**Powered twisting ankle prosthesis**

**Who needs it and why**
- Gait laboratories that work with below-knee amputees. An ordinary prosthesis barely lets the shank turn over the foot, so turning shears the skin in the socket.
- The product is a powered ankle prosthesis that twists the shank on a passive carbon foot, in proportion to how far the foot bends.
- 3 a year, each made to order for one laboratory.

**What it must do**
- Carry a 100 kg wearer. Walking gives 1,200 N and a flexion moment of 150 N m.
- Twist at least 10° each way, at 450°/s unloaded.
- Drive with 28 N m at peak, and withstand 29 N m from the wearer.
- Ratio set by the researcher, from no twist to 1° for every 2° of bend.
- Record twist angle, twist torque and foot bend.
- Carry its own 11.1 V supply, with a mean of 83 W while walking, for a session of 1 hour.
- A software fault must not drive the leg past its range. A hand switch must take the drive away.

**Size and fit**
- 3.4 kg complete, with shoe and the wearer's fittings.
- Everything on the shank within 120 mm of width, to pass the other leg.
- Tip of the pyramid coupling under the pylon at most 275 mm above the floor.
- Foot: 28 cm, four M6 on a 36 mm square, in a right shoe, EU 45.
- Wearer's side: 30 mm pylon, standard pyramids, socket lock with four M6 on a 36 mm square.
- Indoors, dry, level floor or treadmill.

**Cost and making**
- At most €6,000 a device for bought parts and outside work.
- Made by a small prototype machine shop. There is no money for moulds or dies, and one technician assembles and services each device.

## Design

**What a step asks**

Walking gives 1,200 N and 150 N m. I add a stumble at nearly twice that: 2,240 N and 280 N m. At the strongest ratio, 20° of foot bend asks for 10° of twist, so I let the controller use 15° each way. I expect 12 to 16 N m of twist in a stride. The bending moment is about five times the largest twist torque, so the drive must not carry it.

**Motor and gear on the twist axis**

The motor could stand beside the gear, with a belt. That saves up to 79 mm of height, the length of motor and encoder. But beside a 53 mm gear flange the 30 mm motor reaches 26.5 + 30 = 56.5 mm from the axis, which leaves 3.5 mm for housing inside the 60 mm half width. Fore or aft it takes the room of the battery or the electronics. Stacked in line, the pyramid's tip comes to 245 mm, so the height is not needed.

The motor is a 60 W coreless type that turns 7,500 rpm on the battery and gives 13.9 mN m/A. A strain wave gear of 100:1 makes that 450°/s. At 75% efficiency, 28 N m needs 28 / (100 × 0.75 × 0.0139) = 27 A. A 50:1 gear would need twice the current and four times the winding heat; 160:1 would reach only 281°/s.

The wave generator pushes along the shaft with an estimated 40 N at the current limit. A stainless sleeve leads that thrust into a small ball bearing in the motor flange, so the motor's own bearings do not take it.

**Leading the wearer's weight round the gear**

The gearhead's output bearing allows 13 N m of tilt, against 150. A second bearing therefore sits under the gear. One crossed-roller ring would do, but two axial needle cages, 35 × 52 mm, cost a fraction of it, and the €6,000 decides. They lie on the two faces of a 5 mm steel retainer, between foot plate and hub. On a 45 mm circle, walking loads a cage like 4 × 150 / 0.045 + 1,200 = 14.5 kN and a stumble like 27 kN; its static rating is 81 kN. A bronze bush takes the sideways force.

The price is fitting work. A 1.5 mm shim is ground to each measured stack, so that the cages are nipped by 0.005 to 0.01 mm.

From the retainer, an aluminium carrier leads the load up round the gear. Its thinnest section is the neck, 52.5 mm outside and 48 mm inside: 150 N m over 4,280 mm³ is 35 MPa.

Bolting the gear straight to the hub would make the two bearings fight over any misalignment. An Oldham coupling joins them: steel dogs and lugs slide in the crossed slots of a bronze ring. A runaway into the stop puts about 340 MPa in its slot corners, which is close to what hard phosphor bronze bears. That would need 6.4 mm of bronze over the slots instead of 3.2 mm, and 3.2 mm more height, so the ring is of spinodal bronze C72900, ordered to yield at 650 MPa or more. Four M6 hold the hub to the foot plate. At 9 kN each, friction of 0.12 and a 15 mm mean radius, they hold 65 N m.

**A frame that measures torque**

A bought torque cell that survives 280 N m of bending would take height and much of the budget. Instead the 7075 housing round the motor is windowed into four blades, fore and aft, with a thin fork in each side. One strain gauge sits at the root of each blade. I estimate 2,350 N m/rad, so 29 N m winds it up by 0.7°. The walking moment pulls on a pair of blades with about 150 / 0.041 = 3.7 kN, or 31 MPa.

Gauges on both keels report the foot's bend, and an encoder on the motor's tail gives the angle.

**Stopping without the software**

Hall switches on the carrier feel a magnet in the cross ring at 16° and cut the drive in that direction in hardware. At 17° a tab on the retainer meets polyurethane buffers on the foot plate. I estimate at most 45 N m for a runaway on a full battery; the gear bears 54. A rocker switch on the controller box drops the bridge and shorts the motor.

**Boxes fore and aft**

Beside the housing there is 60 − 26.5 = 33.5 mm of room. The controller box is 50 mm deep for its two stacked boards, so it goes behind, and the battery box goes in front. Each hangs on a milled tee under the 3 mm top plate.

**Making three a year**

With no moulds or dies, the shaped aluminium pieces are milled or turned from solid, and corners follow the cutters. Round pieces are turned with their fits in one chucking where coaxiality matters. Flat plates are laser-cut. The retainer is also bored and ground, because its faces carry the cages. Boxes, lid and lead guides are printed in PETG, with brass inserts in the boxes for the screws. Motor, gearhead, bearings, foot and prosthetic fittings are bought.

**Leads across a twisting joint**

The keel leads are clipped beside their gauges and again on the shank, with a loop of slack between. Motor and sensor leads enter the controller box through a 19 mm hole that passes their plugs; a split grommet closes it afterwards. The two 4 mm supply leads run along the top plate's edge in printed guides.

**Assembly and service**

The torque gauges are bonded to the bare housing. Motor flange, input bearing and motor go in next, then the wave generator. Its set screw is tightened through a small hole in the housing's side. Gear and carrier follow on four long M5, then coupling, hub, upper cage and retainer. The foot plate goes on dry with the lower cage, its end float is read, and the shim is ground. Boxes, keels, leads and shoe follow, then pylon and socket, and the battery comes last. The lid slides up for the boards, and the battery lifts out of its open box.

**Check against the brief**

- Wearer, 1,200 N and 150 N m: bearing and carrier hold by the figures above. The housing's blades bear the 31 MPa, but what the twist adds in blades and forks must still be worked out. The hub's undercut is estimated at 290 MPa walking and 440 MPa in a stumble, against a yield of 650. To be tested.
- Twist of 10° each way: met, 15°.
- 450°/s unloaded: missed on paper; to be tested. 7,500 rpm gives just that, with nothing left over for the gear's friction. The motor needs a faster winding; the current limit and, with the brake's inertia counted in, the stop's 45 N m must then be worked out again.
- 28 N m driven: not shown. Motor and gear would give it at 27 A, for short peaks only, but that is close under the 28 A limit and rests on the assumed 75%, so the gear's efficiency must be measured first. A faster winding needs more current for it. The cross ring's slot corners come to about 210 MPa. To be tested.
- 29 N m from the wearer: the hub joint holds it, with 65 N m. The gear bears 54 N m for a moment but only 28 N m at repeated peaks, so I have to work out how many such turns it lasts. The cross ring, an estimated 120 MPa in its slot corners at 16 N m, comes to about 220 MPa. To be tested.
- Ratio and recording: sensors and controller are provided for; to be tested. The researcher's ratio setting and the store for the records aren't in the model yet and must be added.
- 11.1 V and 83 W: the supply is sized for 7.5 A × 11.1 V = 83 W; to be tested.
- One hour: missed for walking without a break, since the motor overheats within minutes. With walking for a fifth of the hour the battery lasts: 83 W then takes 17 Wh, and 80% of 44 Wh is 35 Wh. Would such bouts do? Walking without a break needs a motor that bears 10 A rms and 83 / 0.8 = 104 Wh of battery, both heavier, and the battery too big for its box.
- Software fault and hand switch: provided for; to be tested. A runaway into the stop would put the cross ring near 340 MPa, and the 54 N m that the gear bears would put it near 340 × 54 / 45 = 408 MPa, against a yield of 650.
- Mass of 3.4 kg: missed, at an estimated 3.83 kg, and the brake adds to it. Is that bearable?
- Width of 120 mm: met, 106 mm.
- Pyramid tip at 275 mm: met as drawn, 245 mm. The brake may add at most 275 − 245 = 30 mm; whether one that holds 0.29 N m is that short must still be checked.
- Foot, pylon and socket interfaces: met, with four M6 on a 36 mm square at foot and socket, a 30 mm pylon on standard pyramids, and a 28 cm foot in a right shoe, EU 45.
- Indoors and dry: met. The housing and battery box are open, so it must stay dry.
- €6,000: not costed. The needle cages, the gauged housing and the printed boxes serve it, but prices for all bought parts and outside work must be gathered and added up before release.

Two weak spots remain. Walking takes about 10 A rms from a motor rated for 3.7 A, so it is limited to about 2 minutes in every 10. There is no holding brake: without power the twist is damped but free between the buffers, and the wearer must stop walking. That can end in a fall, so a spring-applied brake on the motor's tail must hold 29 / 100 = 0.29 N m whenever the drive drops out; it adds mass and height, and its coil warms the motor, so the 2 minutes must be worked out again.

The model that follows still lacks the brake, the faster winding, the ratio setting and the store for the records. We won't release the device to a wearer until all four are in, the sums still open above are worked out and the tests named above are passed.

design.py (build123d, millimetres) builds the pieces and their assembly, and ends with product, the parts list, where each made piece names the folder of its shop programs. Its other words: bodies: what moves as one, the first standing still; joins: how the copies of a body hold; joints: a tree, each at 0 in the pose drawn; couples: gears, screws, belts and cables; cables: drawn only; order: each copy with the way it comes from, and how far; show: about six seconds of the product at work; stands: false if it is held, hung or bolted down; flexes: a piece that bends as the hinge; bends: pressed aside as the other moves; in_place: wound, tied or threaded where it sits; carries: the load of its use; yearly: how many are made in a year; spec: the ratings, loads, sizes and flows of such a product; drives: what moves each axis; tools: tool points with their payload; unit: two parts of one bought reducer or screw. Part 1 of 3:

FILE: design.py
"""Torsionally active ankle prosthesis: one motor twists the shank on a passive carbon foot."""

import functools
import math
from bisect import bisect
from itertools import accumulate

from build123d import *


# ---- Threads and holes: pitch and clearance hole by thread size
PITCH = {2.5: 0.45, 3: 0.5, 4: 0.7, 5: 0.8, 6: 1.0, 8: 1.25}
CLEAR = {2.5: 2.9, 3: 3.4, 4: 4.5, 5: 5.5, 6: 6.6}
SINK = {4: 8.96, 6: 13.44}  # ISO 10642 heads
LEAD_IN, SMALL_LEAD_IN = 0.5, 0.3
TAP_RUN_OUT = 3  # pitches of core hole below a blind thread
INSERT_L = 6

# ---- Spring housing
SQUARE = 53
HOUSING_Z, HOUSING_H = 121, 96
BLOCK_H, FLANGE_T = 26, 9
POST_HALF = 11  # the posts' side faces, and the forks' outer faces
BLADE = 2.5  # stem, crossbar and legs of a fork
CROSSBAR_Z = 58.5
WINDOW_R, ROOT_R = 2.5, 1.5  # the cutter's corners
POST_WINDOW, POST_WINDOW_R = 12, 3.5  # parts each post into two spring blades
NOTCH_W, NOTCH_H = 27, 6
MOTOR_ROOM, MOTOR_ROOM_Z, MOTOR_THROAT = 34, 25, 31
SEAT_D, SEAT_H = 43, 16.5  # takes the gearhead's spigot and the motor flange
SEAL_BORE, SEAL_CORD, SEAL_GROOVE_W, SEAL_GROOVE_H = 46, 1.5, 2, 1.15  # O-ring in the bottom face
DRIVER_WAY = 5  # lets a hexagon driver down to each gear screw
PLUG_Z = 6.5
ADAPTER_SQUARE = 36  # four-hole prosthetic adapter: M6 on a 36 mm square
PYRAMID_WASHER = (6.4, 11, 1.6)  # ISO 7092
TOP_DOWEL_X, TOP_DOWEL_D, TOP_DOWEL_L, TOP_DOWEL_DEPTH = 22, 3, 8, 5.5
FLANGE_SCREW_R, FLANGE_TAP = 18.5, 6
TORQUE_GAUGE, TORQUE_GAUGE_AT = (6, 9, 0.3), (20, 33)  # one at the root of each blade

# ---- Motor, motor flange and input bearing
MOTOR_D, MOTOR_L, SHAFT_D, SHAFT_L, SHAFT_FLAT = 30, 68, 4, 20, 1.5
MOTOR_PILOT_D, MOTOR_PILOT_H, MOTOR_SCREW_R = 13, 2, 11
ENCODER_D, ENCODER_H = 32, 11
# The wave generator's thrust, 23 N in a stride and 40 N at the current limit, goes by a sleeve into a ball bearing that bears 75 N, and not into the motor.
INPUT_BORE, INPUT_D, INPUT_W, INPUT_RING_T = 8, 16, 4, 1.2  # 618/8
SLEEVE_HEAD_D, SLEEVE_HEAD_T, SLEEVE_TAIL_L, SLEEVE_PRESS, SLEEVE_SHORT = 10, 0.8, 8, 0.005, 0.1  # its journal is shorter than the inner ring
INPUT_SHIM_D, INPUT_SHIM_T = 12, 0.3  # DIN 988; it keeps the wave generator's hub off the outer ring
COVER_D, COVER_BORE, COVER_T = 30, 14.6, 1
THERMISTOR, THERMISTOR_Z = (4, 1.5, 8), 166  # on the far side of the motor's can

# ---- Strain wave gearhead, size 14
RATIO = 100
GEAR_FLANGE_T, GEAR_CORNER_D, GEAR_BOLT_R = 8, 73, 31
GEAR_SPIGOT_H, GEAR_BODY_D, GEAR_BODY_L, GEAR_L = 2.5, 48, 33, 36
SPLINE_D, SPLINE_L, WAVE_HUB_D, WAVE_HUB_H, WAVE_BORE = 36, 22, 14, 9, 6
OUTPUT_D, OUTPUT_SCREW_R, OUTPUT_PILOT_D = 33.5, 12.75, 15

# ---- Main bearing and the pieces round it
# An axial needle cage lies on each face of the retainer, between foot plate and hub, and a bush centres the hub. On a 45 pitch circle the wearer's
# 150 N m and 1200 N load a cage like 14.5 kN, and a stumble's 280 N m and 2240 N like 27 kN; its static rating is 81 kN.
THRUST_BORE, THRUST_D, CAGE_T, WASHER_T, RACE_T = 35, 52, 2, 1, 3.5  # AXK, AS and LS 3552
BUSH_D, BUSH_L, BUSH_PRESS, BUSH_PLAY = 38, 4.7, 0.04, 0.06
BUSH_BORE = THRUST_BORE + BUSH_PRESS  # the press closes the thin bush by 0.038, so it ends at 35 H7 and keeps its play
COLLAR_WALL, COLLAR_GAP = 1.6, 0.2  # the dust collar round the lower cage
REGISTER_D, REGISTER_L, REGISTER_ROOM = 25, 2, 0.3
SHIM_T = 1.5  # ground to each measured stack, so that it nips the cages by 0.005 to 0.01: 2 to 4 kN, and 0.3 to 0.6 N m of drag
CARRIER_D, CARRIER_FLANGE_T, CARRIER_STEP_D, CARRIER_STEP_H, CARRIER_ROOM_D = 72, 9, 59, 24.5, 53
EAR_R, EAR_H, EAR_BLEND = 4.5, 12, 6
NECK_D, NECK_BLEND = 52.5, 2
RETAINER_T, RETAINER_SCREW_R, RETAINER_SCREW_COUNT, RETAINER_DOWEL_DEPTH = 5, 32, 12, 4.5
# The upper cage lifts the hub's flange with 3.7 kN at each step: 290 MPa in the undercut, and 440 MPa von Mises in a stumble; the steel yields at 650.
HUB_FLANGE_T, HUB_UNDERCUT_R, SPIGOT_RELIEF = 6, 1, (0.8, 0.2)  # the undercut and the relief let race and shim lie flat on their shoulders
# An Oldham coupling: the drive plate's dogs and the hub's lugs slide in two crossed slots of a bronze ring, which floats 0.3 each way.
DRIVE_D, DRIVE_T, DRIVE_PILOT_H, DOG_W, DOG_R, DOG_T = 37, 3.5, 1.5, 10, 25, 2.7
HUB_LUG_W, HUB_LUG_X, HUB_LUG_H = 8, 19.5, 3.2
CROSS_BORE, CROSS_RECESS_D, CROSS_H, CROSS_SLOT_H, CROSS_ROOM = 38, 40.5, 6.6, 3.4, 0.4
HUB_SCREW_R, HUB_DOWEL_AT, HUB_DOWEL_D, HUB_DOWEL_L, HUB_DOWEL_DEPTH = 8.5, (6.5, 6.5), 4, 12, 7
FOOT_PLATE_Z, FOOT_PLATE_X, FOOT_PLATE_W, FOOT_PLATE_T, FOOT_PLATE_R, FOOT_BOSS_H = 47, (-28, 47), 56, 10, 7, 5
FOOT_FLARE_X, FOOT_BOSS_PLAY = (10, 28), 0.1
NOSE_X, NOSE_R = 30, 50  # the underside is rolled off, so that the bent keel lies on a curve
FOOT_BORE_D, FOOT_BORE_H, FOOT_DOWEL_DEPTH = 11, 6.5, 5  # counterbores of the hub screws, and the dowel's hole
# The stop: a limit switch takes the drive away 1 degree before the tab meets a buffer. A runaway on a full battery then ends within 6.1 mm of the buffer's 15,
# at 45 N m or less; the gear bears 54.
TAB_R, TAB_TIP, TAB_TAPER, TAB_BLEND, STOP_ANGLE = 48, 3, 20, 1.5, 17
BUFFER_D, BUFFER_L, BUFFER_X, LUG_L, LUG_T, LUG_H, LUG_R, LUG_BLEND = 10, 15, 40, 14, 5, 15, 3, 2
MAGNET_D, MAGNET_L, MAGNET_ANGLES, GLUE_GAP = 4, 3, (135, 315), 0.1  # two, so that the cross ring may go in either way round
LIMIT_SWITCH, LIMIT_ANGLE, LIMIT_REACH = (4, 2, 5), 16, 6.5  # each feels the magnet through the carrier's wall for 6.5 degrees each way
SLIP = 0.02  # a located slip fit comes off the shaft
CLOSE_SLIP = 0.01  # the same, for the fits that centre the wave generator in the gear
PRESS = 0.02  # dowels sit in holes that are reamed this much under size
DOG_PLAY, DOG_BLEND = 0.03, 2
DOWEL_ROOM = 0.2

# ---- Top plate, brackets and lead guides
PLATE_L, PLATE_W, PLATE_T, PLATE_R = 102, 56, 3, 4
STRAP_W, STRAP_T, STRAP_UP, STRAP_DOWN, STRAP_R = 17, 4, 25, 65, 3
ARM_L, ARM_T, ARM_BLEND = 24, 8, 2  # the bracket's arm under the top plate
CAP_L, CAP_T, CAP_R = 22, 3, 1
ARM_SCREW = ARM_L / 2  # from the top plate's end
STRAP_SCREWS = (16, -45)  # above and below the top plate's upper face
GUIDE_L, GUIDE_W, GUIDE_H, GUIDE_R = 22, 30, 8, 2
GUIDE_AT, GUIDE_SCREW = (40, 24), -7  # its middle on the plate, and its screw from there
POWER_LEAD_D, POWER_LEAD_Y = 4, (28.2, 32.4)
LEAD_SLOT, GUIDE_MOUTH = (8.8, 4.6), 3.4  # the leads are pushed in from the far side
LEAD_WINDOW, LEAD_WINDOW_Z, WINDOW_GABLE = (17, 9.5), 225.5, 5  # in both boxes: an XT60 plug passes flat over the top plate
TIE_W, TIE_T, TIE_HEAD = 2.5, 1, 4.5
FORE_LEAD_D, HEEL_LEAD_D, CLIP_BASE, CLIP_WALL = 3.5, 2.4, (10, 8, 1), 0.8  # each keel lead is clipped beside its gauge and again on the shank
PLATE_CLIP_X, PLATE_CLIP_Y, BLOCK_CLIP_AT, LIMIT_CLIP_AT = (32, 46), 22, (-10, 140), (-20, 129)  # under the top plate; on the housing's far side: x and z
TIE_ROUND_LEADS = (POWER_LEAD_Y[1] - POWER_LEAD_Y[0] + POWER_LEAD_D, POWER_LEAD_D)

# ---- Controller box, its lid and the boards
BOX_X = PLATE_L / 2 + STRAP_T
GREY_L, GREY_W, GREY_H, GREY_Z = 50, 106, 117, 134
GREY_WALL, GREY_BACK, GREY_R = 3, 2.5, 1
LID_T, LID_LIP, LID_PROUD, LID_PLAY = 3, 1.5, 2, 0.4
LID_SCREW_AT = (-46, 110)  # y, and height in the box
INSERT_HOLE, BOSS_D = {3: 4, 4: 5}, 9
RIB_W, GREY_RIB_T, BLUE_RIB_T = 12, 7, 8.5  # the ribs that take the box screws
SWITCH_AT, SWITCH_BEZEL, SWITCH_BODY = (-27, -6), (10.5, 15, 1.5), (8.5, 13, 10)
BOARD_L, BOARD_H, BOARD_T, BOARD_R, BOARD_Z = 94, 50, 1.6, 2, 30
BOARD_HOLES, BOARD_HOLE_D, BOARD_BOSS_H = (86, 42), 3.2, 8.5
STANDOFF_L = 20  # keeps the controller board's pins off the cans and vents of the driver board's capacitors
GROMMET_HOLE, GROMMET_BORE, GROMMET_D, GROMMET_LIP = 19, 10, 23, 1.5  # the motor's plug passes the hole
GROMMET_AT = (21, 67)  # motor and sensor leads: y, and height in the box
SMALL_HOLES = ((-8, 9, 3), (*LID_SCREW_AT, 2.5))  # drain, and behind the lid's post: y, height, diameter
# Connectors along the boards' upper edges: width, thickness, the socket's length and the plug's length outside it; then their places
POWER_PLUG, PLUG_2, PLUG_4, PLUG_6, PLUG_8 = (15.5, 8, 16, 9), (6, 4.8, 7.6, 3), (10, 4.8, 7.6, 3), (14, 4.8, 7.6, 3), (18, 4.8, 7.6, 3)
SOCKET_WALL, PLUG_GRIP = 0.6, 0.04
XT60_PITCH, XT60_PIN, XT60_MALE, XT60_FEMALE = 7.2, 2.7, 16.35, 15.35  # XT60PW: pins, and their distance from the mouth
SUPPLY_SOCKET, DRIVER_LINK_SOCKET, STOP_SOCKET, MOTOR_SOCKET = -30, -10, 5.5, 20
HEEL_SOCKET, FORE_SOCKET, TORQUE_SOCKET, ENCODER_SOCKET, CONTROLLER_LINK_SOCKET, LIMIT_SOCKET = -33.5, -22.5, -11.5, 1.5, 18.5, 33.5
VENT, VENT_PITCH, VENT_COUNT = (3, 30), 8, 9

# ---- Battery box
BLUE_L, BLUE_W, BLUE_H, BLUE_Z, BLUE_WALL, BLUE_R = 50, 86, 129, 120, 2.5, 1
POCKET_W, DIVIDER_T = 28, 2.5
BATTERY = (44, 25, 125)
PAD, PAD_T, PAD_R = (8, 35), 4, 2  # squeezed by a quarter, the sponge presses the battery on the divider with 15 N; 20 N slide it out
DRAIN_D, DRAINS = 5, ((13, 35), (42, -4))  # in the floor of the far pocket
FINGER_HOLE, THERMISTOR_HOLE, THERMISTOR_AT = 20, 3, (41, 117)  # under the battery; in the divider: x and height in the box
PROTECTOR, PROTECTOR_AT = (55, 41, 3.4), (17, 72.5)  # on the far pocket's front wall: y, and height in the box
FUSE_HOLDER, FUSE_AT, FUSE_CAP = (14, 24, 26), (74, 0, 200), 7  # its leads' place, and its middle from there
LOOP_PLUG_AT, BALANCE_PLUG_AT, LOOP_PLUG_TILT = (111, 4, 278), (105, -14, 286), 25
PLUG_XH = (12.4, 5.8, 7, 3)

# ---- Pyramid couplings, pylon and socket plates: standard prosthetic pyramid and 30 mm tube
PYRAMID_BASE, PYRAMID_BASE_T, PYRAMID_BASE_R = 51, 4, 7.5
DOME_R, DOME_DROP = 26, 15.3
PYRAMID_NECK, PYRAMID_FOOT, PYRAMID_TOP, PYRAMID_ANGLE = 12, 9.5, 21, 12
SET_SCREW_Z, RECEIVER_BORE = 16.5, 27
ALIGNMENT = 2.5  # the prosthetist's forward tilt of the pylon, set on the lower pyramid
TUBE_D, TUBE_WALL, TUBE_SEAT = 30, 2, 25
CLAMP_PROFILE = ((0, 5.2), (17.5, 5.2), (22.5, 11.5), (22.5, 17), (16.5, 29), (16.5, 46.3), (15.8, 47), (0, 47))
CLAMP_FLAT, CLAMP_SLIT = 20.3, 1.5
PINCH_AT, PINCH_R, PINCH_W, PINCH_SEAT = (-19.8, 38), 5.8, 21, 5.5
PYLON_HEAD = ((0, 5.2), (18.3, 5.2), (20, 15), (20, 19), (16.5, 22), (0, 22))
UPPER_DOME_Z = 305
SOCKET_PLATE, SOCKET_PLATE_T, SOCKET_PLATE_R, SOCKET_BULGE_D, EAR_SCREW_X = (70, 50), 9, 16, 56, 30.5
SPACER, SPACER_T, SPACER_R, SPACER_BORE = (52, 50), 8, 6, 20
LOCK_PLATE_D, LOCK_PLATE_T = 63, 5
LOCK_BOSS_D, LOCK_THREAD = 10, 8
SOCKET_PROFILE = ((0, 0), (31, 0), (34, 5), (35, 18), (36, 32), (32, 32), (26, 22), (0, 18))
LOCK_BUTTON_Z = 18

# ---- Keels
FLOOR_Z = 23  # inside the sock
KEEL_T, KEEL_MID_T, HEEL_T, KEEL_SLOPE, KEEL_KNEE_X = 7, 6.5, 5, 9, 35
KEEL_PLAN = ((-28, 27), (60, 27), (130, 28), (162, 23), (188, 12))  # x and half width
HEEL_PLAN = ((-58, 12), (-40, 23), (100, 24))
KEEL_BEND_R, KEEL_CORNER_R = 60, 7
KEEL_BOLT_X, KEEL_BOLT_Y, HEEL_ARCH_X = 86, 13, 60
SLEEVE_NUT, HEEL_WASHER = (8, 9, 19, 1.5), (6.4, 18, 1.6)  # barrel and flange; they spread the heel screws' pull over the laminate
# The gauges lie toward the keels' ends, where 1200 N strain the heel by 0.14 to 0.24% and the forefoot by 0.09 to 0.16%, as the laminate is stiff or soft.
# Their foil lasts ten million steps from 0 to 0.3%.
KEEL_GAUGE, FORE_GAUGE_X, HEEL_GAUGE_X, GAUGE_TO_CLIP, HEEL_CLIP_AT = (12, 8, 0.6), 116, -15, 14, (10, 12)
TOE_POCKET_X, HEEL_LOCK_X = 168, -52  # the foot shell grips the keels' ends from here on
FLEX_AT = (KEEL_KNEE_X, 0, 46)  # where the keel leaves the foot plate and bends most

# ---- Shoe, foot shell and sock: rows of x, y0, y1, z0, z1, fullness above and below, height of the widest line
LAST = ((-77, -42, 42, 12, 120, (2.7, 5), 46), (-10, -45, 45, 14, 136, (3.3, 5), 48), (25, -45, 45, 16, 136, (3.2, 5), 48),
        (55, -45, 45, 17, 113, (2.8, 5), 47), (85, -45, 47, 14, 95, (2.4, 5), 45), (120, -45, 49, 12, 79, (2.2, 4), 42),
        (150, -43, 47, 12, 71, (2.2, 4), 41), (217, -36, 43, 16, 65, (2.2, 4), 42))
LAST_ENDS = ((44, "dome"), (42, "dome"))
UPPER_T, SHELL_T, SOCK_T, TAPE_T, EYESTAY_T = 3, 4, 1, 0.8, 1.2
POD = (3, 3.2)
PODS = (((-89, -25, 25, 4, 42, POD, 22), (-78, -33, 33, 2, 44, POD, 21), (-66, -37, 37, 1, 44, POD, 20)),
        ((-67, -47, 47, 0, 40, POD, 17), (-47, -50, 50, 0, 38, POD, 16), (-24, -50, 50, 0, 38, POD, 16)),
        ((-23, -50, 50, 0, 38, POD, 16), (5, -48, 48, 1, 38, POD, 17), (33, -39, 42, 12, 38, POD, 24)),
        ((50, -38, 42, 13, 38, POD, 25), (75, -44, 47, 3, 38, POD, 18), (97, -45, 51, 0, 36, POD, 16)),
        ((98, -46, 52, 0, 36, POD, 15), (113, -48, 53, 0, 36, POD, 15), (129, -47, 53, 0, 36, POD, 15)),
        ((130, -47, 52, 0, 36, POD, 15), (146, -46, 51, 1, 37, POD, 16), (162, -42, 48, 3, 38, POD, 18)),
        ((163, -40, 46, 5, 40, POD, 20), (188, -31, 39, 11, 43, POD, 26), (215, -12, 22, 23, 47, POD, 35)))
POD_ENDS = ((8, "flat"), (8, "flat"))
SEAM_Z, SEAM_W, SEAM_DEPTH = (14, 11, 11, 12, 11, 12), 1, 0.6  # between tread and foam, round each pod but the toe's
MIDSOLE = ((-80, -16, 16, 8, 30, POD, 18), (-30, -36, 36, 7, 30, POD, 18), (42, -28, 32, 14, 31, POD, 21), (115, -36, 42, 7, 28, POD, 17),
           (198, -14, 22, 17, 34, POD, 26))
WELT = ((-100, 48), (-76, 44), (-55, 33), (100, 33), (112, 28), (160, 30), (190, 35), (230, 42))
COLLAR = ((45, 114), (36, 112), (27, 105), (18, 97), (6, 88), (-10, 83), (-22, 87), (-29, 96), (-34, 106), (-42, 111), (-50, 109))
COLLAR_BACK_Z, COLLAR_R, THROAT_X = 106, 3.5, 47
SHELL_RIM = ((-80, 98), (-45, 100), (-28, 100), (-16, 98), (-3, 96), (11, 98), (23, 100), (40, 101), (110, 101))
SOCK_TOP, SHELL_BEAD = 101, 2.5  # a seam parts the shell's rolled rim from its wall
CUFF, CUFF_R, CUFF_Z, CUFF_H, CUFF_ROLL_R, CUFF_GRIP = (75, 64), 27, 95, 13, 3, 1.2
TONGUE_R, TONGUE_T, TONGUE_Z, TONGUE_ANGLE, TONGUE_SEAM_Z = 39, 7, 103, 56, 125
TONGUE_OUTLINE = ((38, 103), (36, 120), (28, 134), (25, 151), (13, 156))  # half width and height
HEEL_PAD, HEEL_PAD_T = ((-90, 92), (-62, 92), (-52, 96), (-35, 99), (-42, 107), (-51, 105), (-60, 102), (-90, 102)), 2.5
RAND, RAND_T = (*WELT[:3], (4, 33), (-15, 37), (-53, 39), (-74, 51), (-100, 55)), 2
HEEL_TAPE = (*RAND[:4:-1], (-34, 38), (-31, 62), (-29, 82), (-37, 84), (-48, 90), *HEEL_PAD[2::-1])
SIDE_TAPE = ((-28, 80), (-12, 78), (3, 81), (8, 47), (-10, 52), (-27, 71))
LOW_STAY = ((-34, 33), (-30, 66), (-14, 52), (26, 42), (57, 61), (84, 73), (100, 77), (124, 71), (109, 67), (87, 60), (61, 46), (50, 40), (75, 41), (108, 44),
            (108, 30), (100, 33))
HIGH_STAY = ((88, 72), (88, 78), (76, 83), (61, 85), (34, 76), (6, 65), (5, 75), (32, 84), (59, 91), (78, 87), (100, 76))
PIPING, PIPING_W, PIPING_T = ((9, 71), (33, 80), (60, 88), (77, 85), (104, 74), (86, 66), (59, 53), (40, 40)), 3, 1.8  # the rib along the outer stays
TOE_TAPE = ((109, 54), (113, 28), (160, 30), (190, 35), (230, 42), (230, 61), (171, 61), (141, 60))
TOE_CAP = ((128, 70), (130, -9), (142, -26), (160, -17), (182, 2), (189, -20), (230, -20), (230, 70))  # x and y
EYESTAY = ((33, -44), (42, -38), (47, -27), (52, -22), (75, -15), (126, -9), (127, -25), (104, -34), (95, -27), (61, -36))  # x and y, near side
FAR_EYESTAY, EYESTAY_BRIDGE, EYESTAY_Z = [(x, 3 - y) for x, y in EYESTAY], ((121, -12), (127, -12), (127, 15), (121, 15)), 62
EYELETS = ((58, 25), (76, 21), (94, 18), (110, 16), (123, 14))  # x and half spacing
LACE_D, EYELET_D = 3.5, 4
KNOT_AT, KNOT_R, KNOT_PITCH = (49, -16, 119), 2.5, 8
MARKER_D, MARKER_BASE_D, MARKER_BASE_T, MARKER_RISE = 14, 16, 1.5, 9
FORK_PATCH, FORK_PATCH_Z, TOE_PATCH = (18, 22, 0.3), 191, ((117, 39), (140, 39), (140, 57), (117, 57))  # squares of tape under two markers

# ---- Levels and patterns that follow
PLATE_Z = HOUSING_Z + HOUSING_H
DECK_Z = PLATE_Z + PLATE_T
DOME_Z = DECK_Z + PYRAMID_BASE_T
MOTOR_Z = HOUSING_Z + SEAT_H
INPUT_Z = HOUSING_Z + WAVE_HUB_H + INPUT_SHIM_T
MOTOR_FLANGE_T = MOTOR_Z - INPUT_Z
SLEEVE_SCREW_Z = HOUSING_Z + PLUG_Z - INPUT_Z
OUTPUT_Z = HOUSING_Z - GEAR_L
RACE_Z = FOOT_PLATE_Z + FOOT_PLATE_T
RETAINER_Z = RACE_Z + RACE_T + CAGE_T + WASHER_T
CARRIER_Z = RETAINER_Z + RETAINER_T
CARRIER_H = HOUSING_Z - GEAR_FLANGE_T - CARRIER_Z
FOOT_BOSS_TOP = FOOT_PLATE_T + FOOT_BOSS_H
FOOT_PLATE_H = FOOT_PLATE_T + LUG_H
FOOT_RECESS_H = REGISTER_L + REGISTER_ROOM
HUB_SPIGOT = REGISTER_L + SHIM_T
HUB_Z = FOOT_PLATE_Z + FOOT_BOSS_TOP - REGISTER_L
UPPER_RACE_Z = CARRIER_Z + WASHER_T + CAGE_T
HUB_SEAT_H = UPPER_RACE_Z + RACE_T - HUB_Z
HUB_H = HUB_SEAT_H + HUB_FLANGE_T
CROSS_Z = HUB_Z + HUB_H
MAGNET_Z = CROSS_Z + CROSS_H / 2
CARRIER_ROOM_H = CROSS_Z + CROSS_H + CROSS_ROOM - CARRIER_Z
COLLAR_BORE, COLLAR_H = THRUST_D + COLLAR_GAP, RETAINER_Z - RACE_Z - COLLAR_GAP
BUFFER_Z = RETAINER_Z + RETAINER_T / 2
KEEL_Z = FOOT_PLATE_Z - KEEL_T
SPACER_Z = UPPER_DOME_Z - 1 + SOCKET_PLATE_T
POWER_LEAD_Z = DECK_Z + GUIDE_H / 2
LEAD_SLOT_Y = sum(POWER_LEAD_Y) / 2
LID_X = -GREY_L + LID_LIP + LID_T
BATTERY_Y = -BLUE_W / 2 + BLUE_WALL + POCKET_W - BATTERY[1] / 2
BASE = (Align.CENTER, Align.CENTER, Align.MIN)
HANG = (Align.CENTER, Align.CENTER, Align.MAX)


def polar(radius, angles):
    return [(radius * math.cos(math.radians(a)), radius * math.sin(math.radians(a))) for a in angles]


def corners(x, y):
    return [(i * x / 2, j * y / 2) for i, j in ((1, 1), (-1, 1), (-1, -1), (1, -1))]


DIAGONALS, QUARTERS, SIXTHS = (45, 135, 225, 315), (0, 90, 180, 270), (30, 90, 150, 210, 270, 330)
GEAR_BOLTS = polar(GEAR_BOLT_R, DIAGONALS)
ADAPTER_BOLTS = corners(ADAPTER_SQUARE, ADAPTER_SQUARE)
FLANGE_SCREWS = polar(FLANGE_SCREW_R, DIAGONALS)
MOTOR_SCREWS = polar(MOTOR_SCREW_R, DIAGONALS)
OUTPUT_SCREWS = polar(OUTPUT_SCREW_R, SIXTHS)
RETAINER_SCREWS = polar(RETAINER_SCREW_R, [360 * (k + 0.5) / RETAINER_SCREW_COUNT for k in range(RETAINER_SCREW_COUNT)])
RETAINER_DOWELS = polar(RETAINER_SCREW_R, QUARTERS[1::2])
HUB_SCREWS = polar(HUB_SCREW_R, QUARTERS)
# The tab's flank stands TAB_FLANK off the axis; it meets a buffer's inner edge at STOP_ANGLE, and lies flat on it at TAB_TAPER.
TAB_FLANK = TAB_R * math.sin(math.radians(TAB_TAPER)) + TAB_TIP / 2 * math.cos(math.radians(TAB_TAPER))
LUG_Y = round(TAB_FLANK - (BUFFER_X - BUFFER_D / 2) * math.sin(math.radians(TAB_TAPER - STOP_ANGLE)) + BUFFER_L, 1)
TOP_DOWELS = [(TOP_DOWEL_X, 0), (-TOP_DOWEL_X, 0)]
ARM_SCREWS = [(s * (PLATE_L / 2 - ARM_SCREW), 0) for s in (-1, 1)]
GUIDE_SCREWS = [(s * GUIDE_AT[0], GUIDE_AT[1] + GUIDE_SCREW) for s in (-1, 1)]
BOARD_SCREWS = corners(*BOARD_HOLES)
TORQUE_GAUGES = corners(2 * TORQUE_GAUGE_AT[0], 2 * POST_HALF)
# Windows in the housing's side faces: left, right, bottom, top. The outer ones run out past the corners.
WINDOW_TOP = HOUSING_H - FLANGE_T
OUTER_WINDOW = (POST_HALF, SQUARE / 2 + 8, BLOCK_H, WINDOW_TOP)
UPPER_WINDOW = (BLADE / 2, SQUARE / 2 + 8, CROSSBAR_Z + BLADE, WINDOW_TOP)
LOWER_WINDOW = (BLADE - POST_HALF, POST_HALF - BLADE, BLOCK_H, CROSSBAR_Z)


# ======== Actuator

def make_spring_housing():
    """Frame, torsion spring and torque transducer in one: four blades fore and aft, and a fork in each side."""
    with BuildPart() as recess:
        with BuildSketch(Plane.XZ.offset(POST_HALF)):
            for left, right, bottom, top in (OUTER_WINDOW, UPPER_WINDOW):
                with Locations((left, bottom)):
                    RectangleRounded(right - left, top - bottom, WINDOW_R, align=Align.MIN)
        extrude(amount=SQUARE / 2)
        floor = recess.faces().sort_by(Axis.Y)[-1].edges().filter_by(Axis.X).group_by(Axis.Z)
        fillet(floor[0] + floor[-1], ROOT_R)
        mirror(about=Plane.YZ)
        with BuildSketch(Plane.XZ.offset(POST_HALF)):
            left, right, bottom, top = LOWER_WINDOW
            with Locations((left, bottom)):
                RectangleRounded(right - left, top - bottom, WINDOW_R, align=Align.MIN)
        extrude(amount=SQUARE / 2)
        mirror(about=Plane.XZ)
    with BuildPart() as housing:
        Box(SQUARE, SQUARE, HOUSING_H, align=BASE)
        with Locations((0, 0, MOTOR_ROOM_Z)):
            Cylinder(MOTOR_ROOM / 2, HOUSING_H, align=BASE, mode=Mode.SUBTRACT)
        for d, h in ((MOTOR_THROAT, BLOCK_H), (SEAT_D, SEAT_H)):
            Cylinder(d / 2, h, align=BASE, mode=Mode.SUBTRACT)
        Cone(SEAT_D / 2 + SMALL_LEAD_IN, SEAT_D / 2, SMALL_LEAD_IN, align=BASE, mode=Mode.SUBTRACT)
        with BuildSketch():
            Circle(SEAL_BORE / 2 + SEAL_GROOVE_W)
            Circle(SEAL_BORE / 2, mode=Mode.SUBTRACT)
        extrude(amount=SEAL_GROOVE_H, mode=Mode.SUBTRACT)
        add(recess.part, mode=Mode.SUBTRACT)
        with BuildSketch(Plane.YZ):
            with Locations((0, (BLOCK_H + WINDOW_TOP) / 2)):
                RectangleRounded(POST_WINDOW, WINDOW_TOP - BLOCK_H, POST_WINDOW_R)
        extrude(amount=SQUARE, both=True, mode=Mode.SUBTRACT)
        with Locations((0, 0, HOUSING_H)):
            Box(NOTCH_W, SQUARE, NOTCH_H, align=HANG, mode=Mode.SUBTRACT)
        # Holes for the pyramid's screws, each with the driver's way beside it
        with BuildSketch(Plane.XY.offset(HOUSING_H)):
            with Locations(ADAPTER_BOLTS):
                Circle(CLEAR[6] / 2)
            for inner, outer in zip(ADAPTER_BOLTS, GEAR_BOLTS):
                SlotCenterPoint(((inner[0] + outer[0]) / 2, (inner[1] + outer[1]) / 2), outer, DRIVER_WAY)
        extrude(amount=-FLANGE_T, mode=Mode.SUBTRACT)
        with Locations([(x, y, HOUSING_H) for x, y in TOP_DOWELS]):
            Hole((TOP_DOWEL_D - PRESS) / 2, TOP_DOWEL_DEPTH + 1)
        with Locations(GEAR_BOLTS):
            Cylinder(CLEAR[5] / 2, BLOCK_H, align=BASE, mode=Mode.SUBTRACT)
        with Locations([(x, y, SEAT_H) for x, y in FLANGE_SCREWS]):
            Cylinder(3 / 2, FLANGE_TAP, align=BASE, mode=Mode.SUBTRACT)
            Cylinder((3 - PITCH[3]) / 2, FLANGE_TAP + TAP_RUN_OUT * PITCH[3], align=BASE, mode=Mode.SUBTRACT)
        with BuildSketch(Plane.XZ):  # M4: the way to the wave generator's set screw
            with Locations((0, PLUG_Z)):
                Circle(4 / 2)
        extrude(amount=SQUARE, mode=Mode.SUBTRACT)
    return housing.part


def make_motor_flange():
    """Centres the motor's pilot from above, and seats the input bearing from below."""
    with BuildPart() as flange:
        Cylinder((SEAT_D - CLOSE_SLIP) / 2, MOTOR_FLANGE_T, align=BASE)
        chamfer(flange.faces().sort_by(Axis.Z)[-1].edges(), LEAD_IN)
        for d, h in ((MOTOR_PILOT_D, MOTOR_FLANGE_T), (INPUT_D, INPUT_W)):
            Cylinder(d / 2, h, align=BASE, mode=Mode.SUBTRACT)
        for end in (0, -1):
            chamfer(flange.faces().sort_by(Axis.Z)[end].inner_wires()[0].edges(), SMALL_LEAD_IN)
        for places, size in ((FLANGE_SCREWS, 3), (MOTOR_SCREWS, 2.5)):
            with Locations(places):
                Cylinder(CLEAR[size] / 2, MOTOR_FLANGE_T, align=BASE, mode=Mode.SUBTRACT)
    return flange.part


def make_bearing_cover():
    """Lies under the motor's screws, and holds the input bearing's outer ring in its seat."""
    with BuildPart() as cover:
        with BuildSketch():
            Circle(COVER_D / 2)
            for places, d in (([(0, 0)], COVER_BORE), (MOTOR_SCREWS, CLEAR[2.5])):
                with Locations(places):
                    Circle(d / 2, mode=Mode.SUBTRACT)
        extrude(amount=COVER_T)
    return cover.part


def sleeve_profile():
    """Diameters and heights from the input bearing's underside: the tail in the wave generator, the journal, and the head."""
    tail, journal = WAVE_BORE - CLOSE_SLIP, INPUT_BORE + SLEEVE_PRESS
    return [(tail - 2 * SMALL_LEAD_IN, -SLEEVE_TAIL_L), (tail, SMALL_LEAD_IN - SLEEVE_TAIL_L), (tail, SLEEVE_SHORT), (journal - 2 * SMALL_LEAD_IN, SLEEVE_SHORT),
            (journal, SLEEVE_SHORT + SMALL_LEAD_IN), (journal, INPUT_W), (SLEEVE_HEAD_D, INPUT_W), (SLEEVE_HEAD_D, INPUT_W + SLEEVE_HEAD_T)]


def make_input_sleeve():
    """Fills the wave generator's bore down to the motor's shaft; the set screw passes its wall, and clamps shaft, sleeve and hub together."""
    with BuildPart() as sleeve:
        with BuildSketch(Plane.XZ):
            Polygon((SHAFT_D / 2, -SLEEVE_TAIL_L), *[(d / 2, z) for d, z in sleeve_profile()], (SHAFT_D / 2, INPUT_W + SLEEVE_HEAD_T), align=None)
        revolve(axis=Axis.Z)
        with BuildSketch(Plane.XZ):
            with Locations((0, SLEEVE_SCREW_Z)):
                Circle(CLEAR[3] / 2)
        extrude(amount=WAVE_BORE, mode=Mode.SUBTRACT)
    return sleeve.part


def drive_outline():
    with BuildSketch() as outline:
        Rectangle(2 * DOG_R, DOG_W - DOG_PLAY)
        Circle(DOG_R, mode=Mode.INTERSECT)
        Circle(DRIVE_D / 2)
        fillet([v for v in outline.vertices() if abs(math.hypot(v.X, v.Y) - DRIVE_D / 2) < 0.01 and abs(v.Y) < DOG_W / 2], DOG_BLEND)
    return outline.sketch


def make_drive_plate():
    """Screwed to the gear's output; its two dogs turn the cross ring and float in it, so neither weight nor run-out loads the gear."""
    outline = drive_outline()
    with BuildPart() as plate:
        extrude(outline, amount=DOG_T)
        Cylinder(DRIVE_D / 2, DRIVE_T, align=BASE)
        with Locations((0, 0, DRIVE_T)):
            Cylinder((OUTPUT_PILOT_D - SLIP) / 2, DRIVE_PILOT_H, align=BASE)
        chamfer(plate.faces().sort_by(Axis.Z)[-1].edges(), SMALL_LEAD_IN)
        with Locations([Pos(x, y) * Rot(180, 0, 0) for x, y in OUTPUT_SCREWS]):
            CounterSinkHole(CLEAR[4] / 2, SINK[4] / 2, DRIVE_T, 90)
    return plate.part


def make_cross_ring():
    """Lies on the hub; both slots open downward, one along y for the dogs and one along x for the lugs. It carries the limit switches' magnets."""
    with BuildPart() as ring:
        Cylinder(THRUST_D / 2, CROSS_H, align=BASE)
        for d, h in ((CROSS_BORE, CROSS_H), (CROSS_RECESS_D, CROSS_SLOT_H)):
            Cylinder(d / 2, h, align=BASE, mode=Mode.SUBTRACT)
        for plane, width in ((Plane.XZ, DOG_W), (Plane.YZ, HUB_LUG_W)):
            with BuildSketch(plane):
                flank = [(width / 2 + LEAD_IN, 0), (width / 2, LEAD_IN), (width / 2, CROSS_SLOT_H)]
                Polygon(*flank, *[(-x, z) for x, z in flank[::-1]], align=None)
            extrude(amount=THRUST_D, both=True, mode=Mode.SUBTRACT)
        with Locations([Rot(0, 0, a) * Pos(THRUST_D / 2, 0, CROSS_H / 2) * Rot(0, 90, 0) for a in MAGNET_ANGLES]):
            Hole((MAGNET_D + GLUE_GAP) / 2, MAGNET_L + GLUE_GAP)
    return ring.part


def hub_profile():
    """Diameters and heights: the spigot, the journal in the bush, and the flange that lies on the upper cage."""
    spigot, journal = REGISTER_D - SLIP, THRUST_BORE - BUSH_PLAY
    return [(spigot - 2 * SMALL_LEAD_IN, 0), (spigot, SMALL_LEAD_IN), (spigot, HUB_SPIGOT), (journal - 2 * LEAD_IN, HUB_SPIGOT), (journal, HUB_SPIGOT + LEAD_IN),
            (journal, HUB_SEAT_H), (THRUST_D, HUB_SEAT_H), (THRUST_D, HUB_H)]


def make_output_hub():
    """The screws draw its shoulder onto the shim, so their preload passes by the flange; two lugs on the flange take the twist from the cross ring."""
    with BuildPart() as hub:
        with BuildSketch(Plane.XZ):
            Polygon((0, 0), *[(d / 2, z) for d, z in hub_profile()], (0, HUB_H), align=None)
            with Locations(((THRUST_BORE - BUSH_PLAY) / 2, HUB_SEAT_H - HUB_UNDERCUT_R)):
                Circle(HUB_UNDERCUT_R, mode=Mode.SUBTRACT)
            with Locations(((REGISTER_D - SLIP) / 2, HUB_SPIGOT)):
                Rectangle(*SPIGOT_RELIEF[::-1], align=Align.MAX, mode=Mode.SUBTRACT)
        revolve(axis=Axis.Z)
        with BuildSketch(Plane.XY.offset(HUB_H)):
            Rectangle(THRUST_D + 2, HUB_LUG_W - DOG_PLAY)
            Circle(THRUST_D / 2, mode=Mode.INTERSECT)
            Rectangle(2 * HUB_LUG_X, THRUST_D, mode=Mode.SUBTRACT)
        extrude(amount=HUB_LUG_H)
        with Locations(HUB_SCREWS):
            Cylinder(6 / 2, HUB_H, align=BASE, mode=Mode.SUBTRACT)
        with Locations(HUB_DOWEL_AT):
            Cylinder((HUB_DOWEL_D - PRESS) / 2, HUB_H, align=BASE, mode=Mode.SUBTRACT)
    return hub.part


def make_hub_shim():
    """A ground spacer between the foot plate's boss and the hub's shoulder; it sets the main bearing."""
    with BuildPart() as shim:
        Cylinder((THRUST_BORE - FOOT_BOSS_PLAY) / 2, SHIM_T, align=BASE)
        Cylinder((REGISTER_D + SLIP) / 2, SHIM_T, align=BASE, mode=Mode.SUBTRACT)
    return shim.part


def make_bearing_bush():
    """Pressed into the retainer; it takes the sideways forces only."""
    with BuildPart() as bush:
        Cylinder((BUSH_D + BUSH_PRESS) / 2, BUSH_L, align=BASE)
        Cylinder(BUSH_BORE / 2, BUSH_L, align=BASE, mode=Mode.SUBTRACT)
        chamfer(bush.faces().sort_by(Axis.Z)[-1].edges(), SMALL_LEAD_IN)
    return bush.part


def make_dust_collar():
    """Stands round the lower cage and its washers, and keeps their grease in."""
    with BuildPart() as collar:
        Cylinder(COLLAR_BORE / 2 + COLLAR_WALL, COLLAR_H, align=BASE)
        Cylinder(COLLAR_BORE / 2, COLLAR_H, align=BASE, mode=Mode.SUBTRACT)
    return collar.part


def ear_outline():
    """The carrier's neck with an ear round each gear screw."""
    with BuildSketch() as outline:
        Circle(SQUARE / 2)
        for angle in DIAGONALS[:2]:
            SlotCenterToCenter(2 * GEAR_BOLT_R, 2 * EAR_R, rotation=angle)
        fillet([v for v in outline.vertices() if abs(math.hypot(v.X, v.Y) - SQUARE / 2) < 0.01 and min(abs(v.X), abs(v.Y)) > 1], EAR_BLEND)
    return outline.sketch


def make_bearing_carrier():
    """Leads the wearer's weight and the walking moments round the gearhead, from the housing to the retainer."""
    ears = ear_outline()
    with BuildPart() as carrier:
        for d, h in ((CARRIER_D, CARRIER_FLANGE_T), (CARRIER_STEP_D, CARRIER_STEP_H), (NECK_D, CARRIER_H - EAR_H)):
            Cylinder(d / 2, h, align=BASE)
        fillet(carrier.faces().filter_by(Plane.XY).sort_by(Axis.Z)[2].inner_wires()[0].edges(), NECK_BLEND)
        with BuildSketch(Plane.XY.offset(CARRIER_H - EAR_H)):
            add(ears)
        extrude(amount=EAR_H)
        for d, h in ((GEAR_BODY_D, CARRIER_H), (CARRIER_ROOM_D, CARRIER_ROOM_H)):
            Cylinder(d / 2, h, align=BASE, mode=Mode.SUBTRACT)
        Cone(CARRIER_ROOM_D / 2 + LEAD_IN, CARRIER_ROOM_D / 2, LEAD_IN, align=BASE, mode=Mode.SUBTRACT)
        with Locations((0, 0, CARRIER_H)):
            Cone(GEAR_BODY_D / 2, GEAR_BODY_D / 2 + LEAD_IN, LEAD_IN, align=HANG, mode=Mode.SUBTRACT)
        with Locations([(x, y, CARRIER_H) for x, y in GEAR_BOLTS]):
            Hole(5 / 2, EAR_H)
        for places, d in ((RETAINER_SCREWS, 4), (RETAINER_DOWELS, TOP_DOWEL_D - PRESS)):
            with Locations(places):
                Cylinder(d / 2, CARRIER_FLANGE_T, align=BASE, mode=Mode.SUBTRACT)
    return carrier.part


def retainer_outline():
    root = TAB_TIP / 2 + TAB_R * math.tan(math.radians(TAB_TAPER))
    with BuildSketch() as outline:
        Circle(CARRIER_D / 2)
        Polygon((0, -root), (TAB_R, -TAB_TIP / 2), (TAB_R, TAB_TIP / 2), (0, root), align=None)
        fillet([v for v in outline.vertices() if v.X > CARRIER_STEP_D / 2], TAB_BLEND)
    return outline.sketch


def make_bearing_retainer():
    """Screwed flat on the carrier all round, it lies between the two needle cages and holds the foot on; its tab is the hard stop of the twist."""
    outline = retainer_outline()
    with BuildPart() as retainer:
        with BuildSketch():
            add(outline)
            for places, d in (([(0, 0)], BUSH_D), (RETAINER_SCREWS, CLEAR[4]), (RETAINER_DOWELS, TOP_DOWEL_D + SLIP)):
                with Locations(places):
                    Circle(d / 2, mode=Mode.SUBTRACT)
        extrude(amount=RETAINER_T)
    return retainer.part


def foot_plate_outline():
    side = [(FOOT_PLATE_X[0], FOOT_PLATE_W / 2), (FOOT_FLARE_X[0], FOOT_PLATE_W / 2), (FOOT_FLARE_X[1], LUG_Y + LUG_T), (FOOT_PLATE_X[1], LUG_Y + LUG_T)]
    with BuildSketch() as outline:
        Polygon(*[(x, -y) for x, y in side], *side[::-1], align=None)
        fillet(outline.vertices().group_by(Axis.X)[-1], LUG_R)
        fillet([v for v in outline.vertices() if v.X < NOSE_X], FOOT_PLATE_R)
    return outline.sketch


def make_foot_plate():
    """Carries the lower cage and the hub, holds the stop's buffers on two lugs, and takes the keel on a four-hole adapter pattern."""
    outline, front = foot_plate_outline(), FOOT_PLATE_X[1]
    with BuildPart() as plate:
        extrude(outline, amount=FOOT_PLATE_T)
        with Locations([(front, side * (LUG_Y + LUG_T / 2), FOOT_PLATE_T) for side in (-1, 1)]):
            Box(LUG_L, LUG_T, LUG_H, align=(Align.MAX, Align.CENTER, Align.MIN))
        fillet([e for e in plate.edges().filter_by(Axis.X) if abs(abs(e.center().Y) - LUG_Y) < 0.01 and abs(e.center().Z - FOOT_PLATE_T) < 0.01], LUG_BLEND)
        extrude(outline, amount=FOOT_PLATE_H, mode=Mode.INTERSECT)
        with BuildSketch(Plane.XZ):
            with Locations((NOSE_X, 0)):
                Rectangle(NOSE_R / 2, FOOT_PLATE_T, align=Align.MIN)
                with Locations((0, NOSE_R)):
                    Circle(NOSE_R, mode=Mode.SUBTRACT)
        extrude(amount=FOOT_PLATE_W, both=True, mode=Mode.SUBTRACT)
        Cylinder((THRUST_BORE - FOOT_BOSS_PLAY) / 2, FOOT_BOSS_TOP, align=BASE)
        with Locations((0, 0, FOOT_BOSS_TOP)):
            Hole(REGISTER_D / 2, FOOT_RECESS_H)
            Cone(REGISTER_D / 2, REGISTER_D / 2 + SMALL_LEAD_IN, SMALL_LEAD_IN, align=HANG, mode=Mode.SUBTRACT)
            with Locations(HUB_DOWEL_AT):
                Hole((HUB_DOWEL_D + DOWEL_ROOM) / 2, FOOT_RECESS_H + FOOT_DOWEL_DEPTH)
        with Locations([Pos(x, y) * Rot(180, 0, 0) for x, y in HUB_SCREWS]):
            CounterBoreHole(CLEAR[6] / 2, FOOT_BORE_D / 2, FOOT_BORE_H, FOOT_BOSS_TOP)
        with Locations(ADAPTER_BOLTS):
            Cylinder(6 / 2, FOOT_PLATE_T, align=BASE, mode=Mode.SUBTRACT)
        with BuildSketch(Plane.XZ):  # M4 for the buffers' studs
            with Locations((BUFFER_X, BUFFER_Z - FOOT_PLATE_Z)):
                Circle(4 / 2)
        extrude(amount=FOOT_PLATE_W, both=True, mode=Mode.SUBTRACT)
    return plate.part


# ======== Top plate, brackets and boxes

def make_top_plate():
    with BuildPart() as plate:
        with BuildSketch():
            RectangleRounded(PLATE_L, PLATE_W, PLATE_R)
            for places, d in ((ADAPTER_BOLTS, CLEAR[6]), (ARM_SCREWS, CLEAR[4]), (GUIDE_SCREWS, 3), (TOP_DOWELS, TOP_DOWEL_D + DOWEL_ROOM)):
                with Locations(places):
                    Circle(d / 2, mode=Mode.SUBTRACT)
        extrude(amount=PLATE_T)
    return plate.part


def strap_outline():
    with BuildSketch() as outline:
        with Locations((0, (STRAP_UP - STRAP_DOWN) / 2)):
            RectangleRounded(STRAP_W, STRAP_UP + STRAP_DOWN, STRAP_R)
    return outline.sketch


def make_box_bracket():
    """A tee: the arm (toward -x) lies under the top plate, and the strap bears on the plate's end and carries a box."""
    outline = strap_outline()
    with BuildPart() as bracket:
        with BuildSketch(Plane.YZ):
            add(outline)
            with Locations([(0, z) for z in STRAP_SCREWS]):
                Circle(CLEAR[4] / 2, mode=Mode.SUBTRACT)
        extrude(amount=STRAP_T)
        with Locations((0, 0, -PLATE_T)):
            Box(ARM_L, STRAP_W, ARM_T, align=(Align.MAX, Align.CENTER, Align.MAX))
        fillet([e for e in bracket.edges().filter_by(Axis.Y) if (e.center() - Vector(0, 0, -PLATE_T - ARM_T)).length < 0.01], ARM_BLEND)
        with Locations((-ARM_SCREW, 0, -PLATE_T)):
            Hole(4 / 2, ARM_T)
    return bracket.part


def cap_outline():
    with BuildSketch() as outline:
        with Locations((ARM_SCREW - CAP_L / 2, 0)):
            RectangleRounded(CAP_L, STRAP_W, CAP_R)
    return outline.sketch


def make_bracket_cap():
    """Lies on the top plate over the bracket's arm, and butts on the strap; the origin is its screw."""
    outline = cap_outline()
    with BuildPart() as cap:
        with BuildSketch():
            add(outline)
            Circle(CLEAR[4] / 2, mode=Mode.SUBTRACT)
        extrude(amount=CAP_T)
    return cap.part


def make_lead_guide():
    """Holds the two supply leads on their way behind the pyramid."""
    with BuildPart() as guide:
        with BuildSketch(Plane.YZ) as outline:
            Rectangle(GUIDE_W, GUIDE_H, align=(Align.CENTER, Align.MIN))
            fillet(outline.vertices().group_by(Axis.Y)[-1], GUIDE_R)
            with Locations((LEAD_SLOT_Y - GUIDE_AT[1], GUIDE_H / 2)):
                SlotOverall(*LEAD_SLOT, mode=Mode.SUBTRACT)
                Rectangle(GUIDE_W, GUIDE_MOUTH, align=(Align.MIN, Align.CENTER), mode=Mode.SUBTRACT)
        extrude(amount=GUIDE_L / 2, both=True)
        with Locations((0, GUIDE_SCREW, GUIDE_H)):
            Hole(CLEAR[3] / 2, GUIDE_H)
    return guide.part


def lid_section(play):
    """Across the lid or its groove: the long edges are bevelled, so that the lips print without support."""
    half = GREY_W / 2 - GREY_WALL + LID_LIP - play
    side = [(0, half), (LID_LIP - LID_T, half), (-LID_T, half - LID_LIP)]
    return side + [(x, -y) for x, y in side[::-1]]

def make_controller_box():
    """Open toward -x, where the lid slides down in two grooves; the wall at x = 0 lies on the bracket."""
    straps = [(0, DECK_Z + z - GREY_Z) for z in STRAP_SCREWS]
    bosses = [(y, BOARD_Z + z) for y, z in BOARD_SCREWS]
    with BuildPart() as box:
        Box(GREY_L, GREY_W, GREY_H, align=(Align.MAX, Align.CENTER, Align.MIN))
        fillet(box.edges().filter_by(Axis.X), GREY_R)
        with Locations((-GREY_BACK, 0, GREY_WALL)):
            Box(GREY_L, GREY_W - 2 * GREY_WALL, GREY_H - 2 * GREY_WALL, align=(Align.MAX, Align.CENTER, Align.MIN), mode=Mode.SUBTRACT)
        with BuildSketch(Plane.XY.offset(GREY_WALL)):
            with Locations((LID_X, 0)):
                Polygon(*lid_section(0), align=None)
                Rectangle(GREY_L, GREY_W - 2 * GREY_WALL, align=(Align.MAX, Align.CENTER))
        extrude(amount=GREY_H, mode=Mode.SUBTRACT)
        with BuildSketch(Plane.YZ):  # ribs that cross at the box screws
            Rectangle(RIB_W, GREY_H, align=(Align.CENTER, Align.MIN))
            with Locations(straps):
                Rectangle(GREY_W, RIB_W)
        extrude(amount=-GREY_RIB_T)
        with BuildSketch(Plane.YZ):  # bosses for the boards
            with Locations(bosses):
                Circle(BOSS_D / 2)
        extrude(amount=-GREY_BACK - BOARD_BOSS_H)
        with Locations((0, *LID_SCREW_AT)):  # post for the lid's screw
            Box(-LID_X, BOSS_D, BOSS_D, align=(Align.MAX, Align.CENTER, Align.CENTER))
        for places, height in ((bosses, GREY_BACK + BOARD_BOSS_H), ([LID_SCREW_AT], -LID_X)):  # M3 inserts
            with BuildSketch(Plane.YZ.offset(-height)):
                with Locations(places):
                    Circle(INSERT_HOLE[3] / 2)
            extrude(amount=INSERT_L + 1.5, mode=Mode.SUBTRACT)
        with BuildSketch(Plane.YZ):
            for places, d in ((straps, INSERT_HOLE[4]), ([GROMMET_AT], GROMMET_HOLE), *(([(y, z)], d) for y, z, d in SMALL_HOLES)):
                with Locations(places):
                    Circle(d / 2)
            with Locations((LEAD_SLOT_Y, LEAD_WINDOW_Z - GREY_Z)):
                RectangleRounded(*LEAD_WINDOW, 2)
        extrude(amount=-GREY_BACK - BOARD_BOSS_H, mode=Mode.SUBTRACT)
        with Locations((*SWITCH_AT, GREY_H)):
            Box(SWITCH_BEZEL[0] + 0.4, SWITCH_BEZEL[1] + 0.4, SWITCH_BEZEL[2], align=HANG, mode=Mode.SUBTRACT)
            Box(SWITCH_BODY[0] + 0.3, SWITCH_BODY[1] + 0.3, GREY_WALL, align=HANG, mode=Mode.SUBTRACT)
    return box.part


def make_lid():
    with BuildPart() as lid:
        with BuildSketch():
            Polygon(*lid_section(LID_PLAY), align=None)
        extrude(amount=GREY_H - GREY_WALL + LID_PROUD)
        with BuildSketch(Plane.YZ):
            with Locations((LID_SCREW_AT[0], LID_SCREW_AT[1] - GREY_WALL)):
                Circle(CLEAR[3] / 2)
            with Locations((0, BOARD_Z), (0, GREY_H - BOARD_Z)):  # air comes in low and leaves high
                with GridLocations(VENT_PITCH, 0, VENT_COUNT, 1):
                    SlotOverall(VENT[1], VENT[0], rotation=90)
        extrude(amount=-LID_T, mode=Mode.SUBTRACT)
    return lid.part


def make_battery_box():
    """Open on top: the near pocket takes the battery, the far one its protection board, the fuse and the slack of the leads."""
    inner = BLUE_L - 2 * BLUE_WALL
    near = -BLUE_W / 2 + BLUE_WALL
    far = near + POCKET_W + DIVIDER_T
    with BuildPart() as box:
        Box(BLUE_L, BLUE_W, BLUE_H, align=(Align.MIN, Align.CENTER, Align.MIN))
        fillet(box.edges().filter_by(Axis.Z), BLUE_R)
        with BuildSketch(Plane.XY.offset(BLUE_WALL)):
            for y, width in ((near, POCKET_W), (far, -near - far)):
                with Locations((BLUE_WALL, y)):
                    Rectangle(inner, width, align=Align.MIN)
        extrude(amount=BLUE_H, mode=Mode.SUBTRACT)
        with Locations((0, far, 0)):  # rib for the inserts, joined to the divider
            Box(BLUE_RIB_T, RIB_W / 2 - far, DECK_Z + STRAP_SCREWS[0] - BLUE_Z + RIB_W / 2, align=Align.MIN)
        with BuildSketch(Plane.YZ):
            with Locations([(0, DECK_Z + z - BLUE_Z) for z in STRAP_SCREWS]):
                Circle(INSERT_HOLE[4] / 2)
            with Locations((LEAD_SLOT_Y, LEAD_WINDOW_Z - BLUE_Z)):
                RectangleRounded(*LEAD_WINDOW, 2)
            with Locations((LEAD_SLOT_Y, LEAD_WINDOW_Z - BLUE_Z + LEAD_WINDOW[1] / 2 - 2)):  # a gable, so that it prints without support
                Trapezoid(LEAD_WINDOW[0], WINDOW_GABLE, 45, align=(Align.CENTER, Align.MIN))
        extrude(amount=BLUE_RIB_T, mode=Mode.SUBTRACT)
        with Locations((BLUE_L / 2, BATTERY_Y, BLUE_WALL)):  # a finger pushes the battery up
            Hole(FINGER_HOLE / 2, BLUE_WALL)
        with Locations([(x, y, BLUE_WALL) for x, y in DRAINS]):
            Hole(DRAIN_D / 2, BLUE_WALL)
        with Locations(Pos(THERMISTOR_AT[0], far, THERMISTOR_AT[1]) * Rot(-90, 0, 0)):
            Hole(THERMISTOR_HOLE / 2, DIVIDER_T)
    return box.part


def make_battery_pad():
    with BuildPart() as pad:
        with BuildSketch():
            RectangleRounded(*PAD, PAD_R)
        extrude(amount=PAD_T)
    return pad.part


def make_board(power_pins=()):
    with BuildPart() as board:
        with BuildSketch():
            RectangleRounded(BOARD_L, BOARD_H, BOARD_R)
            with Locations(BOARD_SCREWS):
                Circle(BOARD_HOLE_D / 2, mode=Mode.SUBTRACT)
            for place in power_pins:
                with Locations(place):
                    Circle(XT60_PIN / 2, mode=Mode.SUBTRACT)
        extrude(amount=BOARD_T)
    return board.part


def make_driver_board():
    """H-bridge with current sense, stop input, braking relay and 5 V supply."""
    return make_board([(x + side * XT60_PITCH / 2, BOARD_H / 2 - depth) for x, depth in ((SUPPLY_SOCKET, XT60_MALE), (MOTOR_SOCKET, XT60_FEMALE)) for side in (-1, 1)])


def make_controller_board():
    """Carrier of the microcontroller module and of the three bridge amplifiers."""
    return make_board()


def make_spacer_plate():
    with BuildPart() as spacer:
        with BuildSketch():
            RectangleRounded(*SPACER, SPACER_R)
            Circle(SPACER_BORE / 2, mode=Mode.SUBTRACT)  # clears the liner's locking pin
            with Locations(ADAPTER_BOLTS):
                Circle(CLEAR[6] / 2, mode=Mode.SUBTRACT)
        extrude(amount=SPACER_T)
    return spacer.part


# ======== Bought drive units

def turned(*outline):
    """A solid of revolution about Z from radii and heights."""
    with BuildPart() as part:
        with BuildSketch(Plane.XZ):
            Polygon(*outline, align=None)
        revolve(axis=Axis.Z)
    return part.part


def make_motor():
    """Can, end bells and inner magnet of the coreless motor; the shaft points down."""
    with BuildPart() as motor:
        Cylinder(MOTOR_D / 2, MOTOR_L, align=BASE)
        Cylinder((MOTOR_PILOT_D - CLOSE_SLIP) / 2, MOTOR_PILOT_H, align=HANG)
        with Locations((0, 0, 7)):
            Cylinder(12.6, 48, align=BASE, mode=Mode.SUBTRACT)
            Cylinder(10.4, 43, align=BASE)
        Cylinder(SHAFT_D / 2 + SLIP, 3 * MOTOR_L, mode=Mode.SUBTRACT)
        with Locations(MOTOR_SCREWS):
            Cylinder(2.5 / 2, 4.5, align=BASE, mode=Mode.SUBTRACT)
    return motor.part


def make_motor_rotor():
    shaft = (SHAFT_D - CLOSE_SLIP) / 2
    with BuildPart() as rotor:
        add(turned((0, -SHAFT_L), (shaft - 0.3, -SHAFT_L), (shaft, 0.3 - SHAFT_L), (shaft, 50.1), (10.8, 50.1), (10.8, 9), (12.2, 9), (12.2, 54.9), (shaft, 54.9),
                   (shaft, MOTOR_L + 6), (0, MOTOR_L + 6)))
        with Locations((0, -SHAFT_FLAT, -SHAFT_L)):
            Box(SHAFT_D, SHAFT_D, SHAFT_L - 5, align=(Align.CENTER, Align.MAX, Align.MIN), mode=Mode.SUBTRACT)
    return rotor.part


def make_encoder():
    return turned((3, 0), (ENCODER_D / 2, 0), (ENCODER_D / 2, ENCODER_H), (0, ENCODER_H), (0, 7), (3, 7))


def make_bead(size, d):
    """The motor's film thermistor, or a limit switch, in its bead of epoxy on the +y side of a cylinder."""
    with BuildPart() as bead:
        with Locations((0, d / 2 + size[1])):
            Box(size[0], 2 * size[1], size[2], align=(Align.CENTER, Align.MAX, Align.CENTER))
        Cylinder(d / 2, size[2], mode=Mode.SUBTRACT)
    return bead.part


def make_input_bearing(inner):
    """One ring of the input bearing; balls and shields are drawn as a web of the outer ring"""
    bore, outside, edge = INPUT_BORE / 2, INPUT_D / 2, 0.2
    if inner:
        return turned((bore + edge, 0), (bore + INPUT_RING_T, 0), (bore + INPUT_RING_T, INPUT_W), (bore + edge, INPUT_W), (bore, INPUT_W - edge), (bore, edge))
    half = [(bore + INPUT_RING_T + SLIP, 2 * edge), (outside - INPUT_RING_T, 2 * edge), (outside - INPUT_RING_T, 0), (outside - edge, 0), (outside, edge)]
    return turned(*half, *[(r, INPUT_W - z) for r, z in half[::-1]])


def output_race(play):
    """The gearhead's own four-point bearing, drawn as a vee"""
    return [(OUTPUT_D / 2 + play + out, z - GEAR_BODY_L) for out, z in ((0, 7), (2.5, 4.5), (0, 2))]


def make_gear_case():
    """Case with the circular spline; the pilot under the flange is 48 across, the body below it a little less."""
    with BuildPart() as case:
        with BuildSketch():
            Rectangle(SQUARE, SQUARE)
            Circle(GEAR_CORNER_D / 2, mode=Mode.INTERSECT)
            with Locations(GEAR_BOLTS):
                Circle(CLEAR[5] / 2, mode=Mode.SUBTRACT)
        extrude(amount=-GEAR_FLANGE_T)
        Cylinder((SEAT_D - CLOSE_SLIP) / 2, GEAR_SPIGOT_H, align=BASE)
        chamfer(case.faces().sort_by(Axis.Z)[-1].edges(), SMALL_LEAD_IN)
        Cylinder((GEAR_BODY_D - SLIP) / 2, GEAR_FLANGE_T + 5, align=HANG)
        Cylinder(GEAR_BODY_D / 2 - 0.5, GEAR_BODY_L, align=HANG)
        add(turned((0, GEAR_SPIGOT_H), (SPLINE_D / 2 + 0.1, GEAR_SPIGOT_H), (SPLINE_D / 2 + 0.1, -9), (SPLINE_D / 2 + 1, -9), (SPLINE_D / 2 + 1, -SPLINE_L - 2.1),
                   (OUTPUT_D / 2 + 0.02, -SPLINE_L - 2.1), *output_race(0.02), (OUTPUT_D / 2 + 0.02, -GEAR_L), (0, -GEAR_L)), mode=Mode.SUBTRACT)
    return case.part
